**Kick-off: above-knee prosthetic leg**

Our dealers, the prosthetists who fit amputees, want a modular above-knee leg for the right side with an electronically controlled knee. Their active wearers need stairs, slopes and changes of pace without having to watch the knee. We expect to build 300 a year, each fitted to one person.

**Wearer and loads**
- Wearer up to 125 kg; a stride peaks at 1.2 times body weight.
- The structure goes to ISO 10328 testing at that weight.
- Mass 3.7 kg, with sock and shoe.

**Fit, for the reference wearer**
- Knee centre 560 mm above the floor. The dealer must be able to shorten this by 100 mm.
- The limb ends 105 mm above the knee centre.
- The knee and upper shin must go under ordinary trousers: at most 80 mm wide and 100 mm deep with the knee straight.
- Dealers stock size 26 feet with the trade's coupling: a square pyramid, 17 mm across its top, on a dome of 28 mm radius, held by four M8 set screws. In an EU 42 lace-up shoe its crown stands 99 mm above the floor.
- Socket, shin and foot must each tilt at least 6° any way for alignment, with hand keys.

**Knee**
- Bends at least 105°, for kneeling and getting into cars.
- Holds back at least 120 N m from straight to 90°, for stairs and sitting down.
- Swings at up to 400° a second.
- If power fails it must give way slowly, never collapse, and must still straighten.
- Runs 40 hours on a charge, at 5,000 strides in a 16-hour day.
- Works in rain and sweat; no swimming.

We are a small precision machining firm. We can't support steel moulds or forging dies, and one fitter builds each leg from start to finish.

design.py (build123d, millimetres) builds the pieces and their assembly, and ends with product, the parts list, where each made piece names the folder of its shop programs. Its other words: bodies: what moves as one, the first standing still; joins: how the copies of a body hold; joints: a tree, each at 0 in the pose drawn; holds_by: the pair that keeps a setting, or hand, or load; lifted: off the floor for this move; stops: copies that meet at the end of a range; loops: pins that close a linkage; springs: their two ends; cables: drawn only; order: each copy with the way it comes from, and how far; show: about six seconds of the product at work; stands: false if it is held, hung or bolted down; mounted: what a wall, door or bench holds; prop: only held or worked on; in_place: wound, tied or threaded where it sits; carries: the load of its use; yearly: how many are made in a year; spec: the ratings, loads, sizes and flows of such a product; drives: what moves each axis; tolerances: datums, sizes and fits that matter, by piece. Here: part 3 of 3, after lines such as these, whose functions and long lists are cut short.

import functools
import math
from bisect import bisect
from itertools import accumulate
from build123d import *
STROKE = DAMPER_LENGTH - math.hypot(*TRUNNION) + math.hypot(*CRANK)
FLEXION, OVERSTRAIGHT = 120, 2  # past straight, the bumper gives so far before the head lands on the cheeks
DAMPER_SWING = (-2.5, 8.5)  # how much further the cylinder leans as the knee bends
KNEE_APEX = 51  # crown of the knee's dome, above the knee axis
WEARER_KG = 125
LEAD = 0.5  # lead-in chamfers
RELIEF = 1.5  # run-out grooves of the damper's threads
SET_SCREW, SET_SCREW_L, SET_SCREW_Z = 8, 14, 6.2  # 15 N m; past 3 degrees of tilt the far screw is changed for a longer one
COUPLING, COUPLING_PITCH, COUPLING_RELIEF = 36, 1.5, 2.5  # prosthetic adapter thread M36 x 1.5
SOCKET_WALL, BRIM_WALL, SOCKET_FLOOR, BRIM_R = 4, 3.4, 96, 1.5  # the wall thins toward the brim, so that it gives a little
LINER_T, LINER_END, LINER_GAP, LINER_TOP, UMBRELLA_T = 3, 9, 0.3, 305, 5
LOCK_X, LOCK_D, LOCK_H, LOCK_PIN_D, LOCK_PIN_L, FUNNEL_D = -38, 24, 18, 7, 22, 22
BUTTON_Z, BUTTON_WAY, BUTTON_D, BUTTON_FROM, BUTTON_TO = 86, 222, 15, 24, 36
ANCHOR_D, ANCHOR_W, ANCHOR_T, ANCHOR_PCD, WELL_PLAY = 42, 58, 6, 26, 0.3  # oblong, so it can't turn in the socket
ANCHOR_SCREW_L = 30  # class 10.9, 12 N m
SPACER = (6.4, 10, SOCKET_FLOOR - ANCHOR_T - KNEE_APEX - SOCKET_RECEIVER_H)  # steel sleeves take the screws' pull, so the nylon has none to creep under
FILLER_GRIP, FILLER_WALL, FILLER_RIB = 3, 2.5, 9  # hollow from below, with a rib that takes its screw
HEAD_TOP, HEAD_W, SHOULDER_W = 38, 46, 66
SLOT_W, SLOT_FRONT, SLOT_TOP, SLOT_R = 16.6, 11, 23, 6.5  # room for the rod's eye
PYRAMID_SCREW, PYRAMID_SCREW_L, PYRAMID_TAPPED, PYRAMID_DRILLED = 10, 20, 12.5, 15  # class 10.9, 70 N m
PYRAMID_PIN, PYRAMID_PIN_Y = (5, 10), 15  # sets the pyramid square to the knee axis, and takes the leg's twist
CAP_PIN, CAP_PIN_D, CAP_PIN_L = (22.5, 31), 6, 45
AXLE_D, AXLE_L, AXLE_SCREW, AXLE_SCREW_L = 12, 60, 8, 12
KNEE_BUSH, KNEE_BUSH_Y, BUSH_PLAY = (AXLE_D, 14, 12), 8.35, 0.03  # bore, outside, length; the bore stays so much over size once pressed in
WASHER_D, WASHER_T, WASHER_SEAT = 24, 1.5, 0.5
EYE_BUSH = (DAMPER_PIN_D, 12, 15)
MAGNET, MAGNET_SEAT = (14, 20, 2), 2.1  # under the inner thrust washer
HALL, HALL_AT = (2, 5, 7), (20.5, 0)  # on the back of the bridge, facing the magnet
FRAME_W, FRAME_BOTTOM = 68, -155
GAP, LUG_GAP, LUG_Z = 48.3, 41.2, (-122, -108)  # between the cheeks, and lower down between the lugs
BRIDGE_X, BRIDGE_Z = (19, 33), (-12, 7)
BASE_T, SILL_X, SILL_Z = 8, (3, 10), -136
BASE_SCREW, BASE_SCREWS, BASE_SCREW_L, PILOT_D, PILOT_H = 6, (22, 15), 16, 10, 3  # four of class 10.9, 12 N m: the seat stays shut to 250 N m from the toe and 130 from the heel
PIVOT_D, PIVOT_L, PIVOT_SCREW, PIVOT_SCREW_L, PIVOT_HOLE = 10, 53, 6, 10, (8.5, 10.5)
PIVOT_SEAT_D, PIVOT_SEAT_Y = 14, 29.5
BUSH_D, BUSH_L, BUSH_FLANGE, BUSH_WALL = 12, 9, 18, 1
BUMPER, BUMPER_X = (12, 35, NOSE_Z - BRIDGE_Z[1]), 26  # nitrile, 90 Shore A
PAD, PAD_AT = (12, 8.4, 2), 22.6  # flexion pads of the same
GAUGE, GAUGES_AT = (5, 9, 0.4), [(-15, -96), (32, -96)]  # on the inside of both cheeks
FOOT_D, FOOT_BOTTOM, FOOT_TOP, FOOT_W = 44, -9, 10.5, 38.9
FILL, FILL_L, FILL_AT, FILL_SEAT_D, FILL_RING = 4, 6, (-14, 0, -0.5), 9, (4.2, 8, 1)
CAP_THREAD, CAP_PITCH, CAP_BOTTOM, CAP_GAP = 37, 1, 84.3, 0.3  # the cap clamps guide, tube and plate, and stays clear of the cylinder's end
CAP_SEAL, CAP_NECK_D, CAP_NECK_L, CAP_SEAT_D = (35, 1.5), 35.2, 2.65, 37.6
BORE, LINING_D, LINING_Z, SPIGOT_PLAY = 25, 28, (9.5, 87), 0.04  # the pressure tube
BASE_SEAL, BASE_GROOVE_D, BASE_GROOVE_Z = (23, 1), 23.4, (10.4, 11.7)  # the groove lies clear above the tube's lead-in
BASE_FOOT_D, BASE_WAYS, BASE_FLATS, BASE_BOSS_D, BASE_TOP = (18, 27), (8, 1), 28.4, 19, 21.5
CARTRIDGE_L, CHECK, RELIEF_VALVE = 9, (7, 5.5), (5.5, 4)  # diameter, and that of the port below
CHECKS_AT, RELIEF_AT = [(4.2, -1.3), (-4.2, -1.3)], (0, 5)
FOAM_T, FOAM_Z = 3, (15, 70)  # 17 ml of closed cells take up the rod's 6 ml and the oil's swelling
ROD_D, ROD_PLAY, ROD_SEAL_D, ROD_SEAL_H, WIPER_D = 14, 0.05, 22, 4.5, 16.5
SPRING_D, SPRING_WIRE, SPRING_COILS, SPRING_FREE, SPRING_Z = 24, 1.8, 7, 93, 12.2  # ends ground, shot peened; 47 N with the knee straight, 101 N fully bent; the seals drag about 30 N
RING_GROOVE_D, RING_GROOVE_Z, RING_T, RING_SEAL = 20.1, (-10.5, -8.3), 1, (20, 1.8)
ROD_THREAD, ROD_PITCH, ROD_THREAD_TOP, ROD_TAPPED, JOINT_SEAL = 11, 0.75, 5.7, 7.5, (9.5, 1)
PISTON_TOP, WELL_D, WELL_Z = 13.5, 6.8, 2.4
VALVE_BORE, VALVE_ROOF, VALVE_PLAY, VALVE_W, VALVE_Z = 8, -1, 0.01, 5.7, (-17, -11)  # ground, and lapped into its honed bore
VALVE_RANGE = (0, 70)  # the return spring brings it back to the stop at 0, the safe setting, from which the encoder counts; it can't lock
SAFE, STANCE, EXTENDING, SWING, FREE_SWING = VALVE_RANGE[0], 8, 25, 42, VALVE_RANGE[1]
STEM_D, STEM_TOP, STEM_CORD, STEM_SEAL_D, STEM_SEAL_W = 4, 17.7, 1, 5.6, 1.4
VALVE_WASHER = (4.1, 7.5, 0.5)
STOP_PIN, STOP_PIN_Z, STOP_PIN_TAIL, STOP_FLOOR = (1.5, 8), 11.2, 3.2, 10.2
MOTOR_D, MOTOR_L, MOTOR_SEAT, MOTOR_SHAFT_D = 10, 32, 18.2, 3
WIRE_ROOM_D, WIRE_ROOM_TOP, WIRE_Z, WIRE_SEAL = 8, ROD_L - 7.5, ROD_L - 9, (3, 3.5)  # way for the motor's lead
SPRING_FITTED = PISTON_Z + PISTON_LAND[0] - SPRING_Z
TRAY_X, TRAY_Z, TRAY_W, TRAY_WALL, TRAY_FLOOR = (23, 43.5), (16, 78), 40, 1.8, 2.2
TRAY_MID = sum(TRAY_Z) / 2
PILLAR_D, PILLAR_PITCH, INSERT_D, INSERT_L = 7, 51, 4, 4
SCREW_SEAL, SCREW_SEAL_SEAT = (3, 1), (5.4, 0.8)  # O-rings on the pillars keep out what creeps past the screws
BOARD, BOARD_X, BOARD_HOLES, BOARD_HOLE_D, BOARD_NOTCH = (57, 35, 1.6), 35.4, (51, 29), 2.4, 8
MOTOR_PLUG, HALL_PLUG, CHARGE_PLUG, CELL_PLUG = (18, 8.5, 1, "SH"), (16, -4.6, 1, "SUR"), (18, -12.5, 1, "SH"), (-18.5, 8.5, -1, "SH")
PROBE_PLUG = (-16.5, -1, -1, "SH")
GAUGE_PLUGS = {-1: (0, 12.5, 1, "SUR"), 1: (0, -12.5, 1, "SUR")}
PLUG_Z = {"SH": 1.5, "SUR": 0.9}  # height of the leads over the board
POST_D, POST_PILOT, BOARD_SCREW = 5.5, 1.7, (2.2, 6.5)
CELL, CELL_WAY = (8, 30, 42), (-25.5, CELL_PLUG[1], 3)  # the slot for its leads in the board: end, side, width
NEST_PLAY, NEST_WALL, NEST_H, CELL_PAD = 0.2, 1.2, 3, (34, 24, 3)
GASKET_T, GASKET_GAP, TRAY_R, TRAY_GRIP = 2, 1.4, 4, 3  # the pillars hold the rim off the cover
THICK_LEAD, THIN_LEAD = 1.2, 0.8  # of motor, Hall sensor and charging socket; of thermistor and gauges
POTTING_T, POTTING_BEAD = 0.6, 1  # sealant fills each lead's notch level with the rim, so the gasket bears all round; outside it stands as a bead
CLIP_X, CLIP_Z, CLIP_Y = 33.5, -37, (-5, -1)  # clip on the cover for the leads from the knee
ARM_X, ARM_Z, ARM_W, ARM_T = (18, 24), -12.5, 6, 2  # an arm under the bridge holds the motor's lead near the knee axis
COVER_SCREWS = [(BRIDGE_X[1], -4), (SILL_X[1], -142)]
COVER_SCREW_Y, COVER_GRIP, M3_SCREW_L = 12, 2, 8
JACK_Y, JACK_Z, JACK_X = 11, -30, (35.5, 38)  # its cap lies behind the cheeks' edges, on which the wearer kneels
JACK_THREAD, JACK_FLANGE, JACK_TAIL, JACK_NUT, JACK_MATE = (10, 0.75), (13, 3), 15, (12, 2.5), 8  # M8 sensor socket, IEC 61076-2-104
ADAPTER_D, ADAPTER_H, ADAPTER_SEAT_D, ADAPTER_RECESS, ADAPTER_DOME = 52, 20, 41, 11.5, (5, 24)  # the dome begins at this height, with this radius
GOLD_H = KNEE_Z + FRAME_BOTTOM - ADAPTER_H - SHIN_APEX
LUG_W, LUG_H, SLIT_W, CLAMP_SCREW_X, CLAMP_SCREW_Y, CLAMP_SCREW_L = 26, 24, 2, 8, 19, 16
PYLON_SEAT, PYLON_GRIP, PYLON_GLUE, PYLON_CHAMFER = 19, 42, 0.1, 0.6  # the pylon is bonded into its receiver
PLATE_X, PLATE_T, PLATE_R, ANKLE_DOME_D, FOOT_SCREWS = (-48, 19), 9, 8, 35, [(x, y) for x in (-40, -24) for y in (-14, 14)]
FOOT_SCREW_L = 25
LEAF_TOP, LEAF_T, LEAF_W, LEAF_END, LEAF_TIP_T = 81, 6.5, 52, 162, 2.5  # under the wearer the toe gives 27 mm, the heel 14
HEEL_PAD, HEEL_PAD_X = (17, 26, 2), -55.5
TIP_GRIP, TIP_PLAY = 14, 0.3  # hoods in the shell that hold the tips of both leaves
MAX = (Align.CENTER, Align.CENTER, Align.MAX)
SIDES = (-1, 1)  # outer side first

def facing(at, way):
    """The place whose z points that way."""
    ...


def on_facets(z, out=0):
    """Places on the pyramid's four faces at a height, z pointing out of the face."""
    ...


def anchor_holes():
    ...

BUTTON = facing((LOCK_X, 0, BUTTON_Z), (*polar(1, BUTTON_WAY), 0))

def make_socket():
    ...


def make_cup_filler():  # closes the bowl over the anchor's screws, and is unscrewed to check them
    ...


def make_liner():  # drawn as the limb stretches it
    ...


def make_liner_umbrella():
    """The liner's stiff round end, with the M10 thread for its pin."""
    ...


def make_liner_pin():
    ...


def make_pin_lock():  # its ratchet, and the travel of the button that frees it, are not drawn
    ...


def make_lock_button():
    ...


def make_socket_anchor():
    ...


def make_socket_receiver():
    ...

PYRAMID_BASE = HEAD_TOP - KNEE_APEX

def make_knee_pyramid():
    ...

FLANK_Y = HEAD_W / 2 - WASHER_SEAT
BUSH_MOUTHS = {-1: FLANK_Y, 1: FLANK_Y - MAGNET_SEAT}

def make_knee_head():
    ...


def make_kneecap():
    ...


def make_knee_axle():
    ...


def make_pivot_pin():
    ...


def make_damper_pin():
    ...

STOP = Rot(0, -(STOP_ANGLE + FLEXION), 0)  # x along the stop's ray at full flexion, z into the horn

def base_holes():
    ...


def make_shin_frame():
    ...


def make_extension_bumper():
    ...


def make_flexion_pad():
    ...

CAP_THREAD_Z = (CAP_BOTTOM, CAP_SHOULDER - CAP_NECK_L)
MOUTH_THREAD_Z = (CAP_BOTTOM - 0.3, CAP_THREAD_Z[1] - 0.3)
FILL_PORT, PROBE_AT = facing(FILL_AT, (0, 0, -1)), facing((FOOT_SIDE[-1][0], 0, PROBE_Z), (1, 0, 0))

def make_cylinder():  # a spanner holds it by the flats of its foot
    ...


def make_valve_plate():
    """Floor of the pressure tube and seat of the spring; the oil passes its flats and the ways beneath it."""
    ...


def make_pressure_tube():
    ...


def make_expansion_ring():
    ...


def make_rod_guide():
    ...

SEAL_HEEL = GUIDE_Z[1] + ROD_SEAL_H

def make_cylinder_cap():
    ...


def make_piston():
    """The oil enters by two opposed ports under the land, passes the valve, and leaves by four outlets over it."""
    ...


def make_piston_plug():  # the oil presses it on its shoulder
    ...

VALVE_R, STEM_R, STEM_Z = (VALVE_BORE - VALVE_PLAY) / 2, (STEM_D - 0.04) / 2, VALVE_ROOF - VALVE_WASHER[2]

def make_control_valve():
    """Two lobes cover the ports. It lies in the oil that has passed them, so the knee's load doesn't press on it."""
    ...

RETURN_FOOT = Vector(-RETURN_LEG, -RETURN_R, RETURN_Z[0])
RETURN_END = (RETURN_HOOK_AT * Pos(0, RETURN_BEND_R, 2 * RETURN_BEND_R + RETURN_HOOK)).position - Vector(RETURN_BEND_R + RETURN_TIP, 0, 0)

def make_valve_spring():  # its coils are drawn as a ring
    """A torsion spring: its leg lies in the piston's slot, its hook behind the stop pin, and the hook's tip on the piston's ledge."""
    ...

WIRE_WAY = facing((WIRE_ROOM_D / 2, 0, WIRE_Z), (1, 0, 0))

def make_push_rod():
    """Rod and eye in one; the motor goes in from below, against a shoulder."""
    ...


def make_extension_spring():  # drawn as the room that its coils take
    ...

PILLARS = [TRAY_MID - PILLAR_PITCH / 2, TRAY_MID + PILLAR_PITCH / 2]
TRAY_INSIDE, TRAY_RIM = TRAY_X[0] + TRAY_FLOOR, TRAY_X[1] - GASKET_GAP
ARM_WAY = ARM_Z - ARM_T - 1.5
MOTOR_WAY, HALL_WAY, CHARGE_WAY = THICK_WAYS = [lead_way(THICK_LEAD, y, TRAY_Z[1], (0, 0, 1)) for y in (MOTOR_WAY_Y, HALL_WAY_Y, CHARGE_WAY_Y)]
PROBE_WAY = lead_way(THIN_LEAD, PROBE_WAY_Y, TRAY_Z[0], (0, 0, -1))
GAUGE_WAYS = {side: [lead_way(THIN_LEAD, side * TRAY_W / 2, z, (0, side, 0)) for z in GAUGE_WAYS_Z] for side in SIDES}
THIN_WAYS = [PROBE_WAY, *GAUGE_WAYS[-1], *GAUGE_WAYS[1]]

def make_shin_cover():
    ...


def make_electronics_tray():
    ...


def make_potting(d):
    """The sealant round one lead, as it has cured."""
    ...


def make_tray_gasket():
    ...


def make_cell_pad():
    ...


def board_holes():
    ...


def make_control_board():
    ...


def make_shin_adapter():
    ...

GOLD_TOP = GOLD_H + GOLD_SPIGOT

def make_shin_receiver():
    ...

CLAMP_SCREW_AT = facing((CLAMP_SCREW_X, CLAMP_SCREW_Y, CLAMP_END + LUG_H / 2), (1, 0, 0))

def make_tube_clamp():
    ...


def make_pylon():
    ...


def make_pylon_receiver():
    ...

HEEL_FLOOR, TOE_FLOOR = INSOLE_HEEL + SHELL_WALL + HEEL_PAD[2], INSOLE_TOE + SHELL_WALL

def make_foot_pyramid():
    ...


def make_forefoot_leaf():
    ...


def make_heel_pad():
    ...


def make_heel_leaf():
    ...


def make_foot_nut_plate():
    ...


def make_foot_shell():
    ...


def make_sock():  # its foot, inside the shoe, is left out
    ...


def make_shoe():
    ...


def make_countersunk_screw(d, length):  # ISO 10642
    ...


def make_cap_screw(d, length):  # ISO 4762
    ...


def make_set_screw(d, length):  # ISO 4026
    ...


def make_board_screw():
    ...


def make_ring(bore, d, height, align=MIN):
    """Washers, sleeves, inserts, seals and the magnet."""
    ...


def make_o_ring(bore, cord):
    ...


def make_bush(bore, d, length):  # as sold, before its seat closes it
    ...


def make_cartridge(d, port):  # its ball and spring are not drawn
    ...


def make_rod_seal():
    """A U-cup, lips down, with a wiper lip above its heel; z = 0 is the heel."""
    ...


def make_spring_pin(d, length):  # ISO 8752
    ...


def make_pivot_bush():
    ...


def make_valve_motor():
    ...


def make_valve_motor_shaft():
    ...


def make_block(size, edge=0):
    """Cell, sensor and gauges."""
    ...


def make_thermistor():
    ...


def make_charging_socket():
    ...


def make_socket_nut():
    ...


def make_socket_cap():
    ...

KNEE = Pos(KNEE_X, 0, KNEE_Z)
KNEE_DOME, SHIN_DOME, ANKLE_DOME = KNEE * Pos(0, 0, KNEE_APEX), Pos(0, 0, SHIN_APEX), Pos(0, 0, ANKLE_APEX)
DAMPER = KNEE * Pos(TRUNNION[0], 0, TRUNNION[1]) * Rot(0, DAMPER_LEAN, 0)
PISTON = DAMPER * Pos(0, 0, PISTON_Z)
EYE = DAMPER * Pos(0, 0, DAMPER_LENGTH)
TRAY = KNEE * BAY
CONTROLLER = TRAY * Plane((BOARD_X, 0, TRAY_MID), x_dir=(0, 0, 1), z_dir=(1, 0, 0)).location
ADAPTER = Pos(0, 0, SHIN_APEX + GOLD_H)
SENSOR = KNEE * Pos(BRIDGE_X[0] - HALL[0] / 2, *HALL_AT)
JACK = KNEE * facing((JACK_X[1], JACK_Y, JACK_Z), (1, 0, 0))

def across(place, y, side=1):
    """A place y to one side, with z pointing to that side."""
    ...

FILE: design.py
if __name__ == "__main__":
    anchor_screw, foot_screw, spacer = make_countersunk_screw(6, ANCHOR_SCREW_L), make_countersunk_screw(6, FOOT_SCREW_L), make_ring(*SPACER, MAX)
    adapter_screw, m3_screw = make_countersunk_screw(BASE_SCREW, BASE_SCREW_L), make_countersunk_screw(3, M3_SCREW_L)
    pyramid, pyramid_pin, pyramid_screw = make_knee_pyramid(), make_spring_pin(*PYRAMID_PIN), make_cap_screw(PYRAMID_SCREW, PYRAMID_SCREW_L)
    thick_potting, thin_potting = make_potting(THICK_LEAD), make_potting(THIN_LEAD)
    axle_screw, cover_screw, board_screw = make_countersunk_screw(AXLE_SCREW, AXLE_SCREW_L), make_cap_screw(3, M3_SCREW_L), make_board_screw()
    set_screw, insert, gauge = make_set_screw(SET_SCREW, SET_SCREW_L), make_ring(3, INSERT_D, INSERT_L, MAX), make_block(GAUGE)
    knee_bush, thrust_washer, flexion_pad = make_bush(*KNEE_BUSH), make_ring(AXLE_D + 0.1, WASHER_D, WASHER_T), make_flexion_pad()
    pivot_screw, pivot_bush, check_valve = make_countersunk_screw(PIVOT_SCREW, PIVOT_SCREW_L), make_pivot_bush(), make_cartridge(*CHECK)
    clamp_screw, screw_seal = make_cap_screw(5, CLAMP_SCREW_L), make_o_ring(*SCREW_SEAL)
    assembly = Compound(children=[
        KNEE * make_socket(),  # Socket-1
        KNEE * make_liner(),  # Liner-1
        KNEE * make_liner_umbrella(),  # Liner umbrella-1
        KNEE * Pos(LOCK_X, 0, SOCKET_FLOOR) * make_liner_pin(),  # Liner pin-1
        KNEE * Pos(LOCK_X, 0, SOCKET_FLOOR) * Rot(0, 0, BUTTON_WAY) * make_pin_lock(),  # Pin lock-1
        KNEE * BUTTON * make_lock_button(),  # Lock button-1
        KNEE * Pos(0, 0, SOCKET_FLOOR) * make_socket_anchor(),  # Socket anchor-1
        KNEE * make_cup_filler(),  # Cup filler-1
        KNEE * Pos(0, 0, SOCKET_FLOOR + FILLER_GRIP) * cover_screw,  # Filler screw-1
        KNEE_DOME * make_socket_receiver(),  # Socket receiver-1
        *[KNEE * Pos(x, y, SOCKET_FLOOR) * anchor_screw for x, y in anchor_holes()],  # Anchor screw
        *[KNEE * Pos(x, y, SOCKET_FLOOR - ANCHOR_T) * spacer for x, y in anchor_holes()],  # Anchor sleeve
        *[dome * place * set_screw for dome in (KNEE_DOME, SHIN_DOME, ANKLE_DOME) for place in on_facets(SET_SCREW_Z, SET_SCREW_L)],  # Alignment screw
        KNEE_DOME * pyramid,  # Knee pyramid-1
        *[dome * Pos(0, PYRAMID_PIN_Y, PYRAMID_BASE) * pyramid_pin for dome in (KNEE_DOME, SHIN_DOME)],  # Pyramid pin
        *[dome * facing((0, 0, SLOT_TOP - KNEE_APEX), (0, 0, -1)) * pyramid_screw for dome in (KNEE_DOME, SHIN_DOME)],  # Pyramid screw
        KNEE * make_knee_head(),  # Knee head-1
        KNEE * make_kneecap(),  # Kneecap-1
        across(KNEE * Pos(CAP_PIN[0], 0, CAP_PIN[1]), 0) * make_spring_pin(CAP_PIN_D, CAP_PIN_L),  # Kneecap pin-1
        *[across(KNEE, KNEE_BUSH_Y, side) * knee_bush for side in SIDES],  # Knee bush
        *[across(KNEE, FLANK_Y, side) * thrust_washer for side in SIDES],  # Thrust washer
        across(KNEE, 0) * make_knee_axle(),  # Knee axle-1
        *[across(KNEE, FRAME_W / 2, side) * axle_screw for side in SIDES],  # Axle screw
        across(EYE, 0) * make_damper_pin(),  # Damper pin-1
        *[across(EYE, HEAD_W / 2, side) * pivot_screw for side in SIDES],  # Damper screw
        across(KNEE, BUSH_MOUTHS[1]) * make_ring(*MAGNET),  # Angle magnet-1
        KNEE * make_shin_frame(),  # Shin frame-1
        KNEE * Pos(BUMPER_X, 0, BRIDGE_Z[1]) * make_extension_bumper(),  # Extension bumper-1
        *[KNEE * STOP * Pos(PAD_AT, side * (GAP + PAD[1] + 0.4) / 2, 0) * flexion_pad for side in SIDES],  # Flexion pad
        *[KNEE * Pos(x, side * (GAP - GAUGE[2]) / 2, z) * Rot(90, 0, 0) * gauge for side in SIDES for x, z in GAUGES_AT],  # Strain gauge
        SENSOR * make_block(HALL),  # Hall sensor-1
        across(DAMPER, 0) * make_pivot_pin(),  # Pivot pin-1
        *[across(DAMPER, PIVOT_SEAT_Y, side) * pivot_screw for side in SIDES],  # Pivot screw
        *[across(DAMPER, FOOT_W / 2, side) * pivot_bush for side in SIDES],  # Pivot bush
        DAMPER * make_cylinder(),  # Cylinder-1
        DAMPER * FILL_PORT * make_ring(*FILL_RING),  # Bleed seal-1
        DAMPER * FILL_PORT * Pos(0, 0, FILL_RING[2]) * make_cap_screw(FILL, FILL_L),  # Bleed screw-1
        DAMPER * PROBE_AT * make_thermistor(),  # Oil thermistor-1
        DAMPER * Pos(0, 0, FOAM_Z[0]) * make_expansion_ring(),  # Expansion ring-1
        DAMPER * make_valve_plate(),  # Valve plate-1
        *[DAMPER * Pos(x, y, BASE_TOP) * check_valve for x, y in CHECKS_AT],  # Check valve
        DAMPER * Pos(*RELIEF_AT, BASE_TOP) * make_cartridge(*RELIEF_VALVE),  # Relief valve-1
        DAMPER * Pos(0, 0, sum(BASE_GROOVE_Z) / 2) * make_o_ring(BASE_GROOVE_D, BASE_SEAL[1]),  # Plate seal-1
        DAMPER * make_pressure_tube(),  # Pressure tube-1
        DAMPER * make_rod_guide(),  # Rod guide-1
        DAMPER * make_cylinder_cap(),  # Cylinder cap-1
        DAMPER * Pos(0, 0, CAP_THREAD_Z[1] + 0.9) * make_o_ring(CAP_NECK_D, CAP_SEAL[1]),  # Cap seal-1
        DAMPER * Pos(0, 0, SEAL_HEEL) * make_rod_seal(),  # Rod seal-1
        DAMPER * Pos(0, 0, SPRING_Z) * make_extension_spring(),  # Extension spring-1
        PISTON * make_piston(),  # Piston-1
        PISTON * Pos(0, 0, sum(RING_GROOVE_Z) / 2) * make_o_ring(RING_GROOVE_D, RING_SEAL[1]),  # Piston seal-1
        PISTON * Pos(0, 0, RING_GROOVE_Z[0] + 0.05) * make_ring(BORE - 2 * RING_T, BORE, RING_GROOVE_Z[1] - RING_GROOVE_Z[0] - 0.1),  # Piston ring-1
        PISTON * make_piston_plug(),  # Piston plug-1
        PISTON * make_control_valve(),  # Control valve-1
        PISTON * Pos(0, 0, STEM_Z) * make_ring(*VALVE_WASHER),  # Valve washer-1
        PISTON * Pos(0, 0, VALVE_ROOF + STEM_SEAL_W / 2) * make_o_ring(STEM_D, STEM_CORD),  # Stem seal-1
        PISTON * make_valve_spring(),  # Valve spring-1
        PISTON * Plane((STOP_PIN[1] / 2 - STOP_PIN_TAIL, 0, STOP_PIN_Z), x_dir=(0, 0, 1), z_dir=(1, 0, 0)).location * make_spring_pin(*STOP_PIN),  # Valve stop pin-1

        PISTON * Pos(0, 0, RELIEF / 2) * make_o_ring(*JOINT_SEAL),  # Joint seal-1
        PISTON * make_push_rod(),  # Push rod-1
        PISTON * Pos(0, 0, MOTOR_SEAT) * make_valve_motor(),  # Valve motor-1
        PISTON * Pos(0, 0, MOTOR_SEAT) * make_valve_motor_shaft(),  # Valve motor shaft-1
        PISTON * WIRE_WAY * Pos(0, 0, LEAD) * make_ring(THICK_LEAD, WIRE_SEAL[0] + 0.3, WIRE_SEAL[1]),  # Lead seal-1
        across(EYE, -EYE_BUSH[2] / 2) * make_bush(*EYE_BUSH),  # Eye bush-1
        KNEE * make_shin_cover(),  # Shin cover-1
        *[KNEE * facing((x + COVER_GRIP, side * COVER_SCREW_Y, z), (1, 0, 0)) * cover_screw for x, z in COVER_SCREWS for side in SIDES],  # Cover screw
        *[TRAY * facing((TRAY_X[1] - SCREW_SEAL_SEAT[1], 0, z), (1, 0, 0)) * insert for z in PILLARS],  # Insert
        *[TRAY * facing((TRAY_X[1] - SCREW_SEAL_SEAT[1] / 2, 0, z), (1, 0, 0)) * screw_seal for z in PILLARS],  # Screw seal
        TRAY * make_electronics_tray(),  # Electronics tray-1
        *[TRAY * place * thick_potting for place in THICK_WAYS],  # Thick lead potting
        *[TRAY * place * thin_potting for place in THIN_WAYS],  # Thin lead potting
        *[TRAY * facing((TRAY_X[1] + TRAY_GRIP, 0, z), (1, 0, 0)) * m3_screw for z in PILLARS],  # Tray screw
        TRAY * Pos(TRAY_INSIDE + CELL[0] / 2, 0, TRAY_MID) * make_block(CELL, 2),  # Lithium cell-1
        CONTROLLER * Pos(0, 0, (TRAY_INSIDE + CELL[0] - BOARD_X - CELL_PAD[2]) / 2) * make_cell_pad(),  # Cell pad-1
        CONTROLLER * Pos(0, 0, TRAY_X[1] - GASKET_T - BOARD_X) * make_tray_gasket(),  # Tray gasket-1
        CONTROLLER * make_control_board(),  # Control board-1
        *[CONTROLLER * Pos(x, y, BOARD[2]) * board_screw for x, y in board_holes()],  # Board screw
        JACK * make_charging_socket(),  # Charging socket-1
        JACK * Pos(0, 0, JACK_X[0] - JACK_X[1]) * make_socket_nut(),  # Socket nut-1
        JACK * Pos(0, 0, JACK_FLANGE[1]) * make_socket_cap(),  # Socket cap-1
        ADAPTER * make_shin_adapter(),  # Shin adapter-1
        *[KNEE * Pos(x, y, FRAME_BOTTOM + BASE_T) * adapter_screw for x, y in base_holes()],  # Adapter screw
        SHIN_DOME * make_shin_receiver(),  # Shin receiver-1
        SHIN_DOME * pyramid,  # Shin pyramid-1
        SHIN_DOME * make_tube_clamp(),  # Tube clamp-1
        SHIN_DOME * CLAMP_SCREW_AT * clamp_screw,  # Clamp screw-1
        ANKLE_DOME * Pos(0, 0, PYLON_SEAT) * make_pylon(),  # Pylon-1
        ANKLE_DOME * make_pylon_receiver(),  # Pylon receiver-1
        ANKLE_DOME * make_foot_pyramid(),  # Foot pyramid-1
        *[Pos(x, y, LEAF_TOP + PLATE_T) * foot_screw for x, y in FOOT_SCREWS],  # Foot screw
        Location() * make_foot_nut_plate(),  # Foot nut plate-1
        Location() * make_forefoot_leaf(),  # Forefoot leaf-1
        Pos(HEEL_PAD_X, 0, HEEL_FLOOR - HEEL_PAD[2]) * make_heel_pad(),  # Heel pad-1
        Location() * make_heel_leaf(),  # Heel leaf-1
        Location() * make_foot_shell(),  # Foot shell-1
        Location() * make_sock(),  # Sock-1
        Location() * make_shoe(),  # Shoe-1
    ])


# ================================================================ product
def at(place, x=0, y=0, z=0):
    return [round(v, 3) for v in (place * Pos(x, y, z)).position]


def way(place, x=0, y=0, z=1):
    return [round(v, 4) for v in (place * Pos(x, y, z)).position - place.position]


def copies(name, count, first=1):
    return [f"{name}-{k}" for k in range(first, first + count)]


def made(name, material, finish, *threads):
    return {name: {"folder": name.lower().replace(" ", "_"), "material": material, "finish": finish, **({"threads": list(threads)} if threads else {})}}


def thread(male, d, pitch, z0, z1, place=Location()):
    return {"male": male, "d": d, "pitch": pitch, "from": at(place, z=z0), "to": at(place, z=z1)}


def put(names, source, travel):
    return {"put": [names] if isinstance(names, str) else names, "from": source, "travel": travel}


def align(first):
    """Steps for the four set screws of one pyramid joint."""
    return [put(f"Alignment screw-{first + k}", way(place), 45) for k, place in enumerate(on_facets(SET_SCREW_Z))]


def cable(d, finish, *points):
    return {"d": d, "finish": finish, "through": list(points)}


def plug(x, y, faces, series, aside=0):
    """Where a lead ends, in the mouth of a socket on the board."""
    return ["shin", at(CONTROLLER, x, y + aside, BOARD[2] + PLUG_Z[series]), way(CONTROLLER, -faces, 0, 0)]


def through_way(place):
    """In through the potting in the tray's wall."""
    return [["shin", at(TRAY * place, z=z), way(TRAY * place, z=-1)] for z in (POTTING_BEAD, -TRAY_WALL)]


def through_clip(y):
    return ["shin", at(KNEE, CLIP_X, y, CLIP_Z), DOWN]


def cell_lead(colour, aside):
    y = CELL_WAY[1] + aside
    return cable(0.8, f"{colour} plastic", ["shin", at(TRAY, TRAY_INSIDE + CELL[0] / 2, -y, TRAY_MID - CELL[2] / 2), way(TRAY, z=-1)],
                 ["shin", at(CONTROLLER, CELL_WAY[0] - 0.5, y), way(CONTROLLER)], plug(*CELL_PLUG, aside))


def gauge_lead(side, k):
    """Bonded along the cheek and over its rib, and in through the tray's side."""
    (x, z), y = GAUGES_AT[k], side * (GAP / 2 - 0.8)
    route = [["shin", at(KNEE, x, y, z + GAUGE[1] / 2), [0, 0, 1]]]
    if k == 0:
        route += [["shin", at(KNEE, -4, y, -64), [0.2, 0, 1]], ["shin", at(KNEE, 3, y, -43), [1, 0, 0]], ["shin", at(KNEE, 20, y, -66), [0.5, 0, -0.87]],
                  ["shin", at(KNEE, 27, y - side, -80), [0.35, -0.15 * side, -0.92]]]
    return cable(THIN_LEAD, "grey plastic", *route, *through_way(GAUGE_WAYS[side][k]), plug(*GAUGE_PLUGS[side], side * (1 - 2 * k)))


UP, DOWN, FORE, AFT, OUTER, INNER = [0, 0, 1], [0, 0, -1], [1, 0, 0], [-1, 0, 0], [0, -1, 0], [0, 1, 0]
HEADWARD, FOOTWARD, FRONTWARD = way(DAMPER), way(DAMPER, z=-1), way(DAMPER, 1, 0, 0)  # of the leaning damper
ALLOY, STEEL, BRONZE, JOURNAL = "aluminium 7075-T6", "alloy steel 42CrMo4", "phosphor bronze", "stainless steel 420"
SILVER, DARK = "clear anodised aluminium", "#3c3d44 anodised aluminium"
MOTOR = "coreless gear motor 10 mm, 3 V 0.75 W, planetary gearhead 64:1, with encoder, 0.03 N m, 160 rpm unloaded"
LINER = "silicone locking liner, transfemoral, 3 mm, with umbrella"
FOOT = f"carbon-fibre prosthetic foot spring with titanium pyramid, size 26, for {WEARER_KG} kg, ISO 22675"
GLIDE_RING = f"piston seal {BORE} x {RING_GROOVE_D} x 2.2, PTFE glide ring on a nitrile O-ring, 250 bar"
CONNECTOR = "sealed M8 panel socket with nut, 4 poles, IP67, 30 V, 3 A"
LINED = {"material": "mild steel strip with sintered bronze and PTFE lining", "finish": "tin-plated steel"}
SEALANT = {"bought": "polyurethane potting sealant for electronics", "material": "polyurethane", "finish": "black rubber", "grams": 0.02}
STRIDE = round(1.2 * WEARER_KG * 9.81)  # peak load of a stride
FOOT_SPRING = ["Heel leaf-1", "Forefoot leaf-1", "Foot pyramid-1", "Foot nut plate-1", *copies("Foot screw", 4)]
POTTING = [*copies("Thick lead potting", len(THICK_WAYS)), *copies("Thin lead potting", len(THIN_WAYS))]

product = {
    "name": "Above-knee prosthetic leg",
    "yearly": 300,  # fitted to order, each on a socket made to measure
    "pieces": {
        **made("Socket", "PA12", "#e6dfcf plastic"),
        "Liner": {"bought": LINER, "material": "silicone", "finish": "#77787a rubber"},
        "Liner umbrella": {"bought": LINER, "material": "PA6", "finish": "black plastic", "threads": [thread(False, 10, 1.5, 0, UMBRELLA_T, Pos(LOCK_X, 0, SOCKET_FLOOR))]},
        "Liner pin": {"bought": "liner ratchet pin, M10", "material": "stainless steel 304", "finish": "stainless steel", "threads": [thread(True, 10, 1.5, 0, 4.5)]},
        "Pin lock": {"bought": "prosthetic shuttle lock with funnel, 24 mm", "material": "aluminium 6061-T6", "finish": "black anodised aluminium", "grams": 22,
                     "threads": [thread(False, 6, 1, 5, LOCK_D / 2, facing((0, 0, BUTTON_Z - SOCKET_FLOOR), (1, 0, 0)))]},
        "Lock button": {"bought": "shuttle lock release button, M6", "material": "acetal (POM)", "finish": "black plastic", "grams": 6, "threads": [thread(True, 6, 1, 5.5, LOCK_D / 2 + 2)]},
        **made("Socket anchor", ALLOY, SILVER),
        **made("Cup filler", "PA12", "#e6dfcf plastic"),
        "Filler screw": {"bought": f"ISO4762 M3x{M3_SCREW_L}", "finish": "stainless steel"},
        **made("Socket receiver", ALLOY, "#6b7276 anodised aluminium"),
        "Anchor screw": {"bought": f"ISO10642 M6x{ANCHOR_SCREW_L}", "finish": "zinc steel"},
        "Anchor sleeve": {"bought": "round spacer M6 x {2}, bore {0}, outside {1}, stainless steel".format(*SPACER), "material": "stainless steel 303", "finish": "stainless steel"},
        "Alignment screw": {"bought": f"ISO4026 M{SET_SCREW}x{SET_SCREW_L}", "finish": "blackened steel"},
        **made("Knee pyramid", STEEL, "nickel"),
        "Pyramid pin": {"bought": "spring pin ISO 8752 {} x {}".format(*PYRAMID_PIN), "material": "spring steel", "finish": "blackened steel"},
        "Pyramid screw": {"bought": f"ISO4762 M{PYRAMID_SCREW}x{PYRAMID_SCREW_L}", "finish": "zinc steel"},
        **made("Knee head", ALLOY, SILVER),
        **made("Kneecap", "PA12", "white plastic"),
        "Kneecap pin": {"bought": f"spring pin ISO 8752 {CAP_PIN_D} x {CAP_PIN_L}", "material": "spring steel", "finish": "blackened steel"},
        "Knee bush": {"bought": "wrapped composite bush {} x {} x {}".format(*KNEE_BUSH), **LINED, "grams": 3.7},
        "Thrust washer": {"bought": f"plain thrust washer {AXLE_D} x {WASHER_D} x {WASHER_T}, polymer", "material": "acetal (POM)", "finish": "dark grey plastic"},
        **made("Knee axle", JOURNAL, "stainless steel"),
        "Axle screw": {"bought": f"ISO10642 M{AXLE_SCREW}x{AXLE_SCREW_L}", "finish": "zinc steel"},
        **made("Damper pin", JOURNAL, "stainless steel"),
        "Damper screw": {"bought": f"ISO10642 M{PIVOT_SCREW}x{PIVOT_SCREW_L}", "finish": "zinc steel"},
        "Angle magnet": {"bought": "ring magnet {1} x {0} x {2}, magnetised across, neodymium".format(*MAGNET), "material": "neodymium", "finish": "nickel", "grams": 2.4},
        **made("Shin frame", ALLOY, SILVER),
        **made("Extension bumper", "rubber NBR", "black rubber"),
        **made("Flexion pad", "rubber NBR", "black rubber"),
        "Strain gauge": {"bought": "foil strain gauge 1000 ohm, sealed, with lead", "material": "polyimide", "finish": "#b98a3c plastic", "grams": 0.1},
        "Hall sensor": {"bought": "two-axis Hall angle sensor TMAG5273, 3 V, I2C, potted, with lead, as knee angle encoder", "material": "epoxy", "finish": "black plastic", "grams": 0.3},
        **made("Pivot pin", JOURNAL, "stainless steel"),
        "Pivot screw": {"bought": f"ISO10642 M{PIVOT_SCREW}x{PIVOT_SCREW_L}", "finish": "zinc steel"},
        "Pivot bush": {"bought": f"flanged composite bush {PIVOT_D} x {BUSH_D} x {BUSH_L}, flange {BUSH_FLANGE}", **LINED, "grams": 3.4},
        **made("Cylinder", ALLOY, DARK, thread(False, CAP_THREAD, CAP_PITCH, *MOUTH_THREAD_Z[::-1])),
        "Bleed seal": {"bought": "flat sealing ring DIN 7603 4 x 8 x 1, aluminium, for M4", "material": "aluminium 1050-H14", "finish": "aluminium"},
        "Bleed screw": {"bought": f"ISO4762 M{FILL}x{FILL_L}", "finish": "stainless steel"},  # closes the damper's 35 ml of oil, which is no piece
        "Oil thermistor": {"bought": "NTC thermistor probe 10 kohm, 2.4 x 6, with lead", "material": "epoxy", "finish": "black plastic", "grams": 0.2},
        **made("Expansion ring", "foam", "black foam"),  # closed-cell nitrile
        **made("Valve plate", ALLOY, SILVER),
        "Check valve": {"bought": f"insert check valve {CHECK[0]} mm, 280 bar", "material": "stainless steel 304", "finish": "stainless steel"},  # both admit oil into the tube
        "Relief valve": {"bought": f"insert relief valve {RELIEF_VALVE[0]} mm, opens at 200 bar", "material": "stainless steel 304", "finish": "stainless steel"},
        "Plate seal": {"bought": "ORING {}x{}".format(*BASE_SEAL), "material": "rubber NBR, 90 Shore A"},
        **made("Pressure tube", STEEL, "bright steel"),
        **made("Rod guide", BRONZE, "bronze"),
        **made("Cylinder cap", ALLOY, "#8a8a8c anodised aluminium", thread(True, CAP_THREAD, CAP_PITCH, *CAP_THREAD_Z)),
        "Cap seal": {"bought": "ORING {}x{}".format(*CAP_SEAL), "material": "rubber NBR"},
        "Rod seal": {"bought": f"damper rod seal with wiper lip, {ROD_D} x {ROD_SEAL_D} x {ROD_SEAL_H}, nitrile", "material": "rubber NBR", "finish": "black rubber"},
        **made("Extension spring", "spring steel", "bright steel"),
        **made("Piston", BRONZE, "bronze", thread(True, ROD_THREAD, ROD_PITCH, RELIEF, ROD_THREAD_TOP)),
        "Piston seal": {"bought": GLIDE_RING, "material": "rubber NBR", "finish": "black rubber"},
        "Piston ring": {"bought": GLIDE_RING, "material": "PTFE", "finish": "#6b5a45 plastic"},
        **made("Piston plug", BRONZE, "bronze"),
        **made("Control valve", "stainless steel 303", "stainless steel"),
        "Valve washer": {"bought": "ptfe washer {} x {} x {}".format(*VALVE_WASHER), "material": "PTFE", "finish": "white plastic"},
        "Stem seal": {"bought": f"ORING {STEM_D}x{STEM_CORD}", "material": "rubber NBR"},
        **made("Valve spring", "spring steel", "bright steel"),
        "Valve stop pin": {"bought": "spring pin ISO 8752 {} x {}".format(*STOP_PIN), "material": "spring steel", "finish": "blackened steel"},
        "Joint seal": {"bought": "ORING {}x{}".format(*JOINT_SEAL), "material": "rubber NBR"},
        **made("Push rod", STEEL, "chrome", thread(False, ROD_THREAD, ROD_PITCH, RELIEF, ROD_TAPPED)),
        "Valve motor": {"bought": MOTOR, "material": "steel", "finish": "bright steel", "grams": 13},
        "Valve motor shaft": {"bought": MOTOR, "material": "steel", "finish": "bright steel", "grams": 0.5},
        "Lead seal": {"bought": f"single-wire seal for a {WIRE_SEAL[0]} mm hole, silicone", "material": "silicone", "finish": "black rubber"},
        "Eye bush": {"bought": "wrapped composite bush {} x {} x {}".format(*EYE_BUSH), **LINED, "grams": 3.9},
        **made("Shin cover", "PA12", "#dfe3e2 plastic"),
        "Cover screw": {"bought": f"ISO4762 M3x{M3_SCREW_L}", "finish": "stainless steel"},
        "Insert": {"bought": f"INSERT M3x{INSERT_L}"},
        "Screw seal": {"bought": "ORING {}x{}".format(*SCREW_SEAL), "material": "rubber NBR"},
        **made("Electronics tray", "PA12", "#4a4850 plastic"),
        "Thick lead potting": SEALANT,
        "Thin lead potting": SEALANT,
        "Tray screw": {"bought": f"ISO10642 M3x{M3_SCREW_L}", "finish": "stainless steel"},
        "Lithium cell": {"bought": "lithium pouch cell 803040, 3.7 V, 1 Ah, 8 x 30 x 42, with protection board and thermistor", "material": "cell in aluminium foil", "finish": "aluminium", "grams": 20},
        **made("Tray gasket", "foam", "dark grey foam"),
        **made("Cell pad", "foam", "dark grey foam"),
        **made("Control board", "FR4", "green"),
        "Board screw": {"bought": "TAPPING {}x{}".format(*BOARD_SCREW)},
        "Charging socket": {"bought": CONNECTOR, "material": "brass, nickel plated", "finish": "nickel", "grams": 6.3,
                            "threads": [thread(True, *JACK_THREAD, 3 - JACK_TAIL, 0), thread(False, JACK_MATE, 1, JACK_FLANGE[1] - 7, JACK_FLANGE[1])]},
        "Socket nut": {"bought": CONNECTOR, "material": "brass, nickel plated", "finish": "nickel", "grams": 1, "threads": [thread(False, *JACK_THREAD, -JACK_NUT[1], 0)]},
        "Socket cap": {"bought": "screw cap for an M8 socket, IP67", "material": "PA6", "finish": "light grey plastic", "threads": [thread(True, JACK_MATE, 1, -4, 0)]},
        **made("Shin adapter", ALLOY, SILVER, thread(False, COUPLING, COUPLING_PITCH, 0, ADAPTER_RECESS - COUPLING_RELIEF)),
        "Adapter screw": {"bought": f"ISO10642 M{BASE_SCREW}x{BASE_SCREW_L}", "finish": "zinc steel"},
        **made("Shin receiver", ALLOY, "#d6cf8a anodised aluminium", thread(True, COUPLING, COUPLING_PITCH, GOLD_TOP, GOLD_H + COUPLING_RELIEF)),
        "Shin pyramid": {"folder": "knee_pyramid", "material": STEEL, "finish": "nickel"},
        **made("Tube clamp", ALLOY, SILVER),
        "Clamp screw": {"bought": f"ISO4762 M5x{CLAMP_SCREW_L}", "finish": "zinc steel"},  # 8 N m
        **made("Pylon", ALLOY, SILVER),
        **made("Pylon receiver", ALLOY, SILVER),
        "Foot pyramid": {"bought": FOOT, "material": "titanium Ti-6Al-4V", "finish": "#cfd0d2 titanium", "grams": 153},
        "Foot screw": {"bought": FOOT, "material": "steel", "finish": "zinc steel", "grams": 6},
        "Foot nut plate": {"bought": FOOT, "material": "titanium Ti-6Al-4V", "finish": "#cfd0d2 titanium", "grams": 25},
        "Forefoot leaf": {"bought": FOOT, "material": "carbon fibre laminate", "finish": "black plastic", "grams": 80},
        **made("Heel pad", "rubber NBR", "black rubber"),
        "Heel leaf": {"bought": FOOT, "material": "carbon fibre laminate", "finish": "black plastic", "grams": 66},
        **made("Foot shell", "silicone", "#d9b394 rubber"),
        "Sock": {"bought": "ankle sock", "material": "fabric", "finish": "#38324e fabric", "prop": True, "grams": 20},
        "Shoe": {"bought": "men's lace-up shoe, right, EU 42", "material": "leather", "finish": "#22232c leather", "prop": True, "grams": 480},
    },
    "tolerances": {  # the valve's 0.01 of play, which keeps its leak far below what the notches pass
        "Piston": {"features": [{"at": [0, 0, VALVE_Z[1]], "d": VALVE_BORE, "size": "H5"}]},
        "Control valve": {"features": [{"at": [VALVE_R, 0, VALVE_Z[0] + 1], "size": "h5"}, {"at": [STEM_R, 0, WELL_Z], "size": "h7"}]},
    },
    "bodies": {
        "thigh": ["Socket-1"],
        "shin": ["Shin frame-1", "Knee axle-1", *copies("Axle screw", 2), "Extension bumper-1", *copies("Flexion pad", 2), *copies("Strain gauge", 4), "Hall sensor-1",
                 "Pivot pin-1", *copies("Pivot screw", 2), "Shin cover-1", *copies("Cover screw", 4), *copies("Insert", 2), *copies("Screw seal", 2), "Electronics tray-1", *copies("Tray screw", 2),
                 "Lithium cell-1", "Cell pad-1", "Tray gasket-1", "Control board-1", *copies("Board screw", 4), "Charging socket-1", "Socket nut-1", "Socket cap-1", *POTTING,
                 "Shin adapter-1", *copies("Adapter screw", 4), "Shin receiver-1", *copies("Alignment screw", 8, 5), "Shin pyramid-1", "Pyramid pin-2", "Pyramid screw-2",
                 "Tube clamp-1", "Clamp screw-1", "Pylon-1", "Pylon receiver-1", *FOOT_SPRING, "Heel pad-1", "Foot shell-1", "Sock-1", "Shoe-1"],
        "cylinder": ["Cylinder-1", *copies("Pivot bush", 2), "Bleed seal-1", "Bleed screw-1", "Oil thermistor-1", "Expansion ring-1", "Valve plate-1", *copies("Check valve", 2),
                     "Relief valve-1", "Plate seal-1", "Pressure tube-1", "Rod guide-1", "Cylinder cap-1", "Cap seal-1", "Rod seal-1", "Extension spring-1"],
        "rod": ["Push rod-1", "Piston-1", "Piston seal-1", "Piston ring-1", "Piston plug-1", "Valve washer-1", "Stem seal-1", "Valve spring-1", "Joint seal-1", "Valve motor-1",
                "Lead seal-1", "Eye bush-1"],
        "valve": ["Control valve-1", "Valve stop pin-1", "Valve motor shaft-1"],
    },
    # Every thread in metal but the bleed screw's is set in thread locker; they are listed as plain threads
    "joins": [
        ["Liner-1", "Socket-1", "rests"],  # it bears in the socket in stance; in swing the leg hangs from it by the pin in the lock's ratchet
        *[[copy, "Socket-1", "glue"] for copy in ["Socket receiver-1", "Socket anchor-1", *copies("Anchor sleeve", 4), "Pin lock-1"]],  # bedded in epoxy, which takes up the play
        *[[copy, "Knee head-1", "press"] for copy in ["Kneecap pin-1", "Pyramid pin-1", *copies("Knee bush", 2)]], ["Angle magnet-1", "Knee head-1", "glue"],
        *[[copy, "Shin frame-1", "glue"] for copy in ["Extension bumper-1", *copies("Flexion pad", 2), *copies("Strain gauge", 4), "Hall sensor-1"]],
        *[[bush, "Cylinder-1", "press"] for bush in copies("Pivot bush", 2)], ["Oil thermistor-1", "Cylinder-1", "glue"], ["Expansion ring-1", "Cylinder-1", "glue"],
        *[[valve, "Valve plate-1", "press"] for valve in [*copies("Check valve", 2), "Relief valve-1"]],
        ["Piston plug-1", "Piston-1", "press"], ["Valve stop pin-1", "Control valve-1", "press"],
        ["Valve motor-1", "Push rod-1", "glue"], ["Lead seal-1", "Push rod-1", "press"], ["Eye bush-1", "Push rod-1", "press"],
        *[[insert, "Electronics tray-1", "press"] for insert in copies("Insert", 2)],  # knurled, and melted in with a hot tip
        ["Cell pad-1", "Control board-1", "glue"], ["Tray gasket-1", "Shin cover-1", "glue"], *[[copy, "Electronics tray-1", "glue"] for copy in POTTING],
        ["Pyramid pin-2", "Tube clamp-1", "press"], ["Tube clamp-1", "Pylon-1", "clamp"],
        ["Pylon receiver-1", "Pylon-1", "glue"], ["Heel pad-1", "Heel leaf-1", "glue"],
        ["Sock-1", "Foot shell-1", "rests"],  # it is pulled over the foot and holds by its stretch
    ],
    # The three pyramid joints tilt 7 degrees every way while the leg is fitted, and the leaves bend under load; both are taken as rigid
    "joints": [
        {"name": "knee", "type": "hinge", "on": "thigh", "moves": "shin", "at": at(KNEE), "axis": INNER, "range": [0, FLEXION], "lifted": True,
         "holds_by": "load"},  # it swings freely, or the oil holds it as far as the valve is shut
        {"name": "damper pivot", "type": "hinge", "on": "shin", "moves": "cylinder", "at": at(DAMPER), "axis": INNER, "range": list(DAMPER_SWING)},
        {"name": "damper slide", "type": "slide", "on": "cylinder", "moves": "rod", "at": at(PISTON), "axis": FOOTWARD, "range": [0, math.ceil(10 * STROKE) / 10]},
        {"name": "valve", "type": "hinge", "on": "rod", "moves": "valve", "at": at(PISTON), "axis": HEADWARD, "range": list(VALVE_RANGE)},
    ],
    "loops": [{"between": ["rod", "thigh"], "at": at(EYE), "axis": INNER}],
    "stops": [{"joint": "knee", "at": 0, "between": ["Knee head-1", "Extension bumper-1"]}, {"joint": "knee", "at": FLEXION, "between": ["Knee head-1", "Flexion pad-1"]},
              *[{"joint": "valve", "at": end, "between": ["Valve stop pin-1", "Piston-1"]} for end in VALVE_RANGE]],
    "springs": [{"copy": "Extension spring-1", "from": ["cylinder", at(DAMPER, z=SPRING_Z)], "to": ["rod", at(DAMPER, z=SPRING_Z + SPRING_FITTED)]},
                {"copy": "Valve spring-1", "from": ["rod", at(PISTON, *RETURN_FOOT)], "to": ["valve", at(PISTON, *RETURN_END)]}],
    "drives": [{"joint": "valve", "by": ["Valve motor-1", "Valve motor shaft-1"], "rated": 0.03, "peak": 0.05, "speed": 600}],
    # Supply: 5 V at the charging socket (J4) feeds the 280 mA charger through the 500 mA fuse F2; the cell gives 3.7 V (J3) through the 750 mA fuse F1;
    # a regulator gives 3.0 V, 30 mA to the logic, and through the transistor Q1 to encoder, thermistor and gauges, which are off at rest.
    # The socket's other two pins are the serial port by which the prosthetist sets stance, swing flexion, swing extension and toe load.
    # Valve motor: bridge U3 on the cell, 0.4 A stalled; its encoder goes to the processor; both by the six-core lead to J1.
    # Hall sensor: the I2C bus, by the four-core lead to J2; it reads the field's direction, so the magnet may lie any way round, and is zeroed with the knee straight.
    # Oil thermistor: the processor's converter, by its lead to J7; as the oil warms the valve is trimmed, and at 75 C the beeper warns.
    # Strain gauges: amplifiers U5 (front pair) and U6 (rear pair), by their leads to J5 and J6.
    # Each plug fits its own socket only: JST SH with 6 poles (J1), 4 (J4), 3 (J3) and 2 (J7); JST SUR with 4 (J2), 5 (J5) and 6 (J6).
    # The knee has no drive and no stop button: without current the open valve springs back to high stance resistance, and the knee still straightens.
    # Standing still, the wearer has the valve at the safe setting; it is opened again when the load leaves the leg or rolls onto the toe.
    # At the safe setting the spring lies on its ledge and the motor takes no current, so it works only in strides, 0.25 J each:
    # 5000 in 16 hours are 0.02 W, and sensors and logic take 0.06 W. Walking without a pause takes 0.3 W, for 11 hours.
    # The processor's firmware is no part of this design
    "cables": [
        cable(THICK_LEAD, "black rubber", ["rod", at(PISTON, -1.5, 0, MOTOR_SEAT + MOTOR_L), HEADWARD], *[["rod", at(PISTON * WIRE_WAY, z=z), FRONTWARD] for z in (0, WIRE_SEAL[1] + 1)],
              ["thigh", at(KNEE, -AXLE_D / 2 - THICK_LEAD, -2, 0), DOWN], ["thigh", at(KNEE, 0, -2, -AXLE_D), FORE], *[["shin", at(KNEE, x, CLIP_Y[0], ARM_WAY), FORE] for x in ARM_X],
              through_clip(CLIP_Y[0]), *through_way(MOTOR_WAY), plug(*MOTOR_PLUG)),
        cable(THICK_LEAD, "grey plastic", ["shin", at(SENSOR, z=-HALL[2] / 2), DOWN], ["shin", at(KNEE, 20, 14, -17), [0.4, -0.8, -0.45]], ["shin", at(KNEE, 28, 2, -23), [0.6, -0.5, -0.6]],
              through_clip(CLIP_Y[1]), *through_way(HALL_WAY), plug(*HALL_PLUG)),
        cable(THICK_LEAD, "red plastic", ["shin", at(JACK, z=-JACK_TAIL), AFT], ["shin", at(KNEE, 20, JACK_Y, -39), [0.7, 0, -0.7]], *through_way(CHARGE_WAY), plug(*CHARGE_PLUG)),
        cable(THIN_LEAD, "grey plastic", ["cylinder", at(DAMPER * PROBE_AT), FRONTWARD], ["shin", at(KNEE, SILL_X[1], 4, SILL_Z + 2.5), [0.9, 0.4, -0.1]], *through_way(PROBE_WAY), plug(*PROBE_PLUG)),
        cell_lead("red", 1), cell_lead("black", 0), cell_lead("white", -1),  # plus, minus, thermistor
        *[gauge_lead(side, k) for side in SIDES for k in range(2)],
    ],
    "order": [
        {"group": "piston", "steps": [
            {"put": ["Piston-1"]}, {"put": ["Piston seal-1", "Piston ring-1"], "in_place": "opened"},  # stretched over a cone into the groove, and sized
            put("Stem seal-1", FOOTWARD, 25), put("Valve washer-1", FOOTWARD, 25), put("Control valve-1", FOOTWARD, 42), put("Piston plug-1", FOOTWARD, 8),
            put("Joint seal-1", HEADWARD, 20), put("Valve spring-1", HEADWARD, 18), put("Valve stop pin-1", FRONTWARD, 12)]},
        {"group": "cap", "steps": [{"put": ["Cylinder cap-1"]}, put("Cap seal-1", FOOTWARD, 10), put("Rod seal-1", FOOTWARD, 15), put("Rod guide-1", FOOTWARD, 10)]},
        {"group": "rod", "steps": [
            {"put": ["Push rod-1"]}, put("Eye bush-1", OUTER, 20), put(["Valve motor-1", "Valve motor shaft-1"], FOOTWARD, 55), put("Lead seal-1", FRONTWARD, 8),
            put("@cap", FOOTWARD, 20), put("@piston", FOOTWARD, 20)]},
        {"group": "tube", "steps": [
            {"put": ["Valve plate-1"]}, put([*copies("Check valve", 2), "Relief valve-1"], HEADWARD, 15), put("Plate seal-1", HEADWARD, 18), put("Pressure tube-1", HEADWARD, 20)]},

        {"group": "damper", "steps": [
            {"put": ["Cylinder-1"]}, put("Pivot bush-1", OUTER, 12), put("Pivot bush-2", INNER, 12), put("Oil thermistor-1", FRONTWARD, 10), put("Expansion ring-1", HEADWARD, 80),
            put("@tube", HEADWARD, 90), put("Extension spring-1", HEADWARD, 85), put("@rod", HEADWARD, 40), put("Bleed seal-1", FOOTWARD, 12), put("Bleed screw-1", FOOTWARD, 20)]},
        # Before its bleed screw goes in, the damper is filled under vacuum, a step that the list leaves out
        {"group": "head", "steps": [
            {"put": ["Knee head-1"]}, put("Knee bush-1", OUTER, 25), put("Knee bush-2", INNER, 25), put("Angle magnet-1", INNER, 15),
            put("Thrust washer-1", OUTER, 15), put("Thrust washer-2", INNER, 15), put("Kneecap-1", FORE, 20), put("Kneecap pin-1", OUTER, 60),
            put("Pyramid pin-1", UP, 10), put("Knee pyramid-1", UP, 10), put("Pyramid screw-1", DOWN, 60)]},
        {"group": "tray", "steps": [
            {"put": ["Electronics tray-1"]}, put(copies("Insert", 2), way(TRAY, 1, 0, 0), 10), put("Lithium cell-1", way(TRAY, 1, 0, 0), 25), put("Cell pad-1", way(TRAY, 1, 0, 0), 15),
            put("Control board-1", way(TRAY, 1, 0, 0), 15), put(copies("Board screw", 4), way(TRAY, 1, 0, 0), 20), put(copies("Screw seal", 2), way(TRAY, 1, 0, 0), 5),
            {"put": POTTING, "in_place": "poured"}]},  # the leads are long enough to be plugged in and potted beside the frame, before the tray is closed
        {"group": "cover", "steps": [
            {"put": ["Shin cover-1"]}, put("Tray gasket-1", way(TRAY, -1, 0, 0), 10), put("Charging socket-1", FORE, 22), put("Socket nut-1", AFT, 15), put("Socket cap-1", FORE, 10),
            put("@tray", way(TRAY, -1, 0, 0), 30), put(copies("Tray screw", 2), way(TRAY, 1, 0, 0), 20)]},
        {"group": "foot", "steps": [
            {"put": FOOT_SPRING}, put("Heel pad-1", DOWN, 10),
            {"put": ["Foot shell-1"], "in_place": "opened"}]},  # toe first, then stretched over the heel with a shoehorn
        {"group": "adapter", "steps": [{"put": ["Shin adapter-1"]}, put("Shin receiver-1", DOWN, 15)]},  # tightened with the adapter bolted to the bench, so the frame takes no torque
        {"group": "clamp", "steps": [{"put": ["Tube clamp-1"]}, put("Pyramid pin-2", UP, 12), put("Shin pyramid-1", UP, 12), put("Pyramid screw-2", DOWN, 65)]},
        {"group": "pylon", "steps": [{"put": ["Pylon-1"]}, put("Pylon receiver-1", DOWN, 50), put("@clamp", UP, 50), put("Clamp screw-1", FORE, 35)]},
        {"group": "socket", "steps": [
            {"put": ["Socket-1"]}, put("Socket receiver-1", DOWN, 35), put(copies("Anchor sleeve", 4), UP, 290), put("Socket anchor-1", UP, 270), put(copies("Anchor screw", 4), UP, 300),
            put("Cup filler-1", UP, 270), put("Filler screw-1", UP, 270), put("Pin lock-1", UP, 280), put("Lock button-1", way(BUTTON), 45)]},
        {"group": "liner", "steps": [{"put": ["Liner-1", "Liner umbrella-1"]}, put("Liner pin-1", DOWN, 10)]},
        {"put": ["Shin frame-1"]}, put("Extension bumper-1", UP, 25), put(copies("Flexion pad", 2), way(STOP, z=-1), 4),
        put(copies("Strain gauge", 2), INNER, 10), put(copies("Strain gauge", 2, 3), OUTER, 10), put("Hall sensor-1", AFT, 4),
        put("@adapter", DOWN, 10), put(copies("Adapter screw", 4), UP, 200),
        put("@damper", AFT, 60), put("Pivot pin-1", OUTER, 65), put("Pivot screw-1", OUTER, 15), put("Pivot screw-2", INNER, 15),
        put("@head", UP, 50), put("Knee axle-1", OUTER, 70), put("Axle screw-1", OUTER, 15), put("Axle screw-2", INNER, 15),
        put("Damper pin-1", OUTER, 60), put("Damper screw-1", OUTER, 25), put("Damper screw-2", INNER, 25),
        put("@cover", FORE, 60), put(copies("Cover screw", 4), FORE, 25),
        put("@pylon", DOWN, 20), *align(5),
        put("@foot", DOWN, 25), *align(9), put("@socket", UP, 25), *align(1), put("@liner", UP, 290),
        {"put": ["Sock-1"], "in_place": "opened"}, {"put": ["Shoe-1"], "in_place": "tied"},  # both are pulled on over the foot, and the shoe is laced
    ],
    "show": [{"move": {"valve": valve, "knee": knee}, "seconds": seconds} for valve, knee, seconds in [
        (SAFE, 0, 0.3), (STANCE, 0, 0.2), (STANCE, 15, 0.5), (STANCE, 3, 0.5), (FREE_SWING, 3, 0.2), (SWING, 50, 0.4), (EXTENDING, 65, 0.3), (EXTENDING, 25, 0.3), (SAFE, 0, 0.4),
        (SAFE, 0, 0.3), (STANCE / 2, 85, 1.3), (SAFE, 115, 0.7), (FREE_SWING, 90, 0.4), (STANCE, 0, 1), (SAFE, 0, 0.2)]],
    "stands": False,
    "mounted": ["Socket-1"],  # worn on the thigh
    "carries": [{"on": ["Shoe-1"], "newtons": round(WEARER_KG * 9.81), "way": UP}],  # standing on this leg
    "spec": {"grams": 3700, "volts": 3.7, "watts": 0.08, "run_hours": 40,
             "loads": [{"on": "Forefoot leaf-1", "newtons": STRIDE, "way": UP, "at": [LEAF_END - 2 * TIP_GRIP, LEAF_W / 4, TOE_FLOOR]},
                       {"on": "Heel leaf-1", "newtons": STRIDE, "way": UP, "at": [HEEL_PAD_X, 0, HEEL_FLOOR]}, {"in": "Pressure tube-1", "bar": 200}]},
}
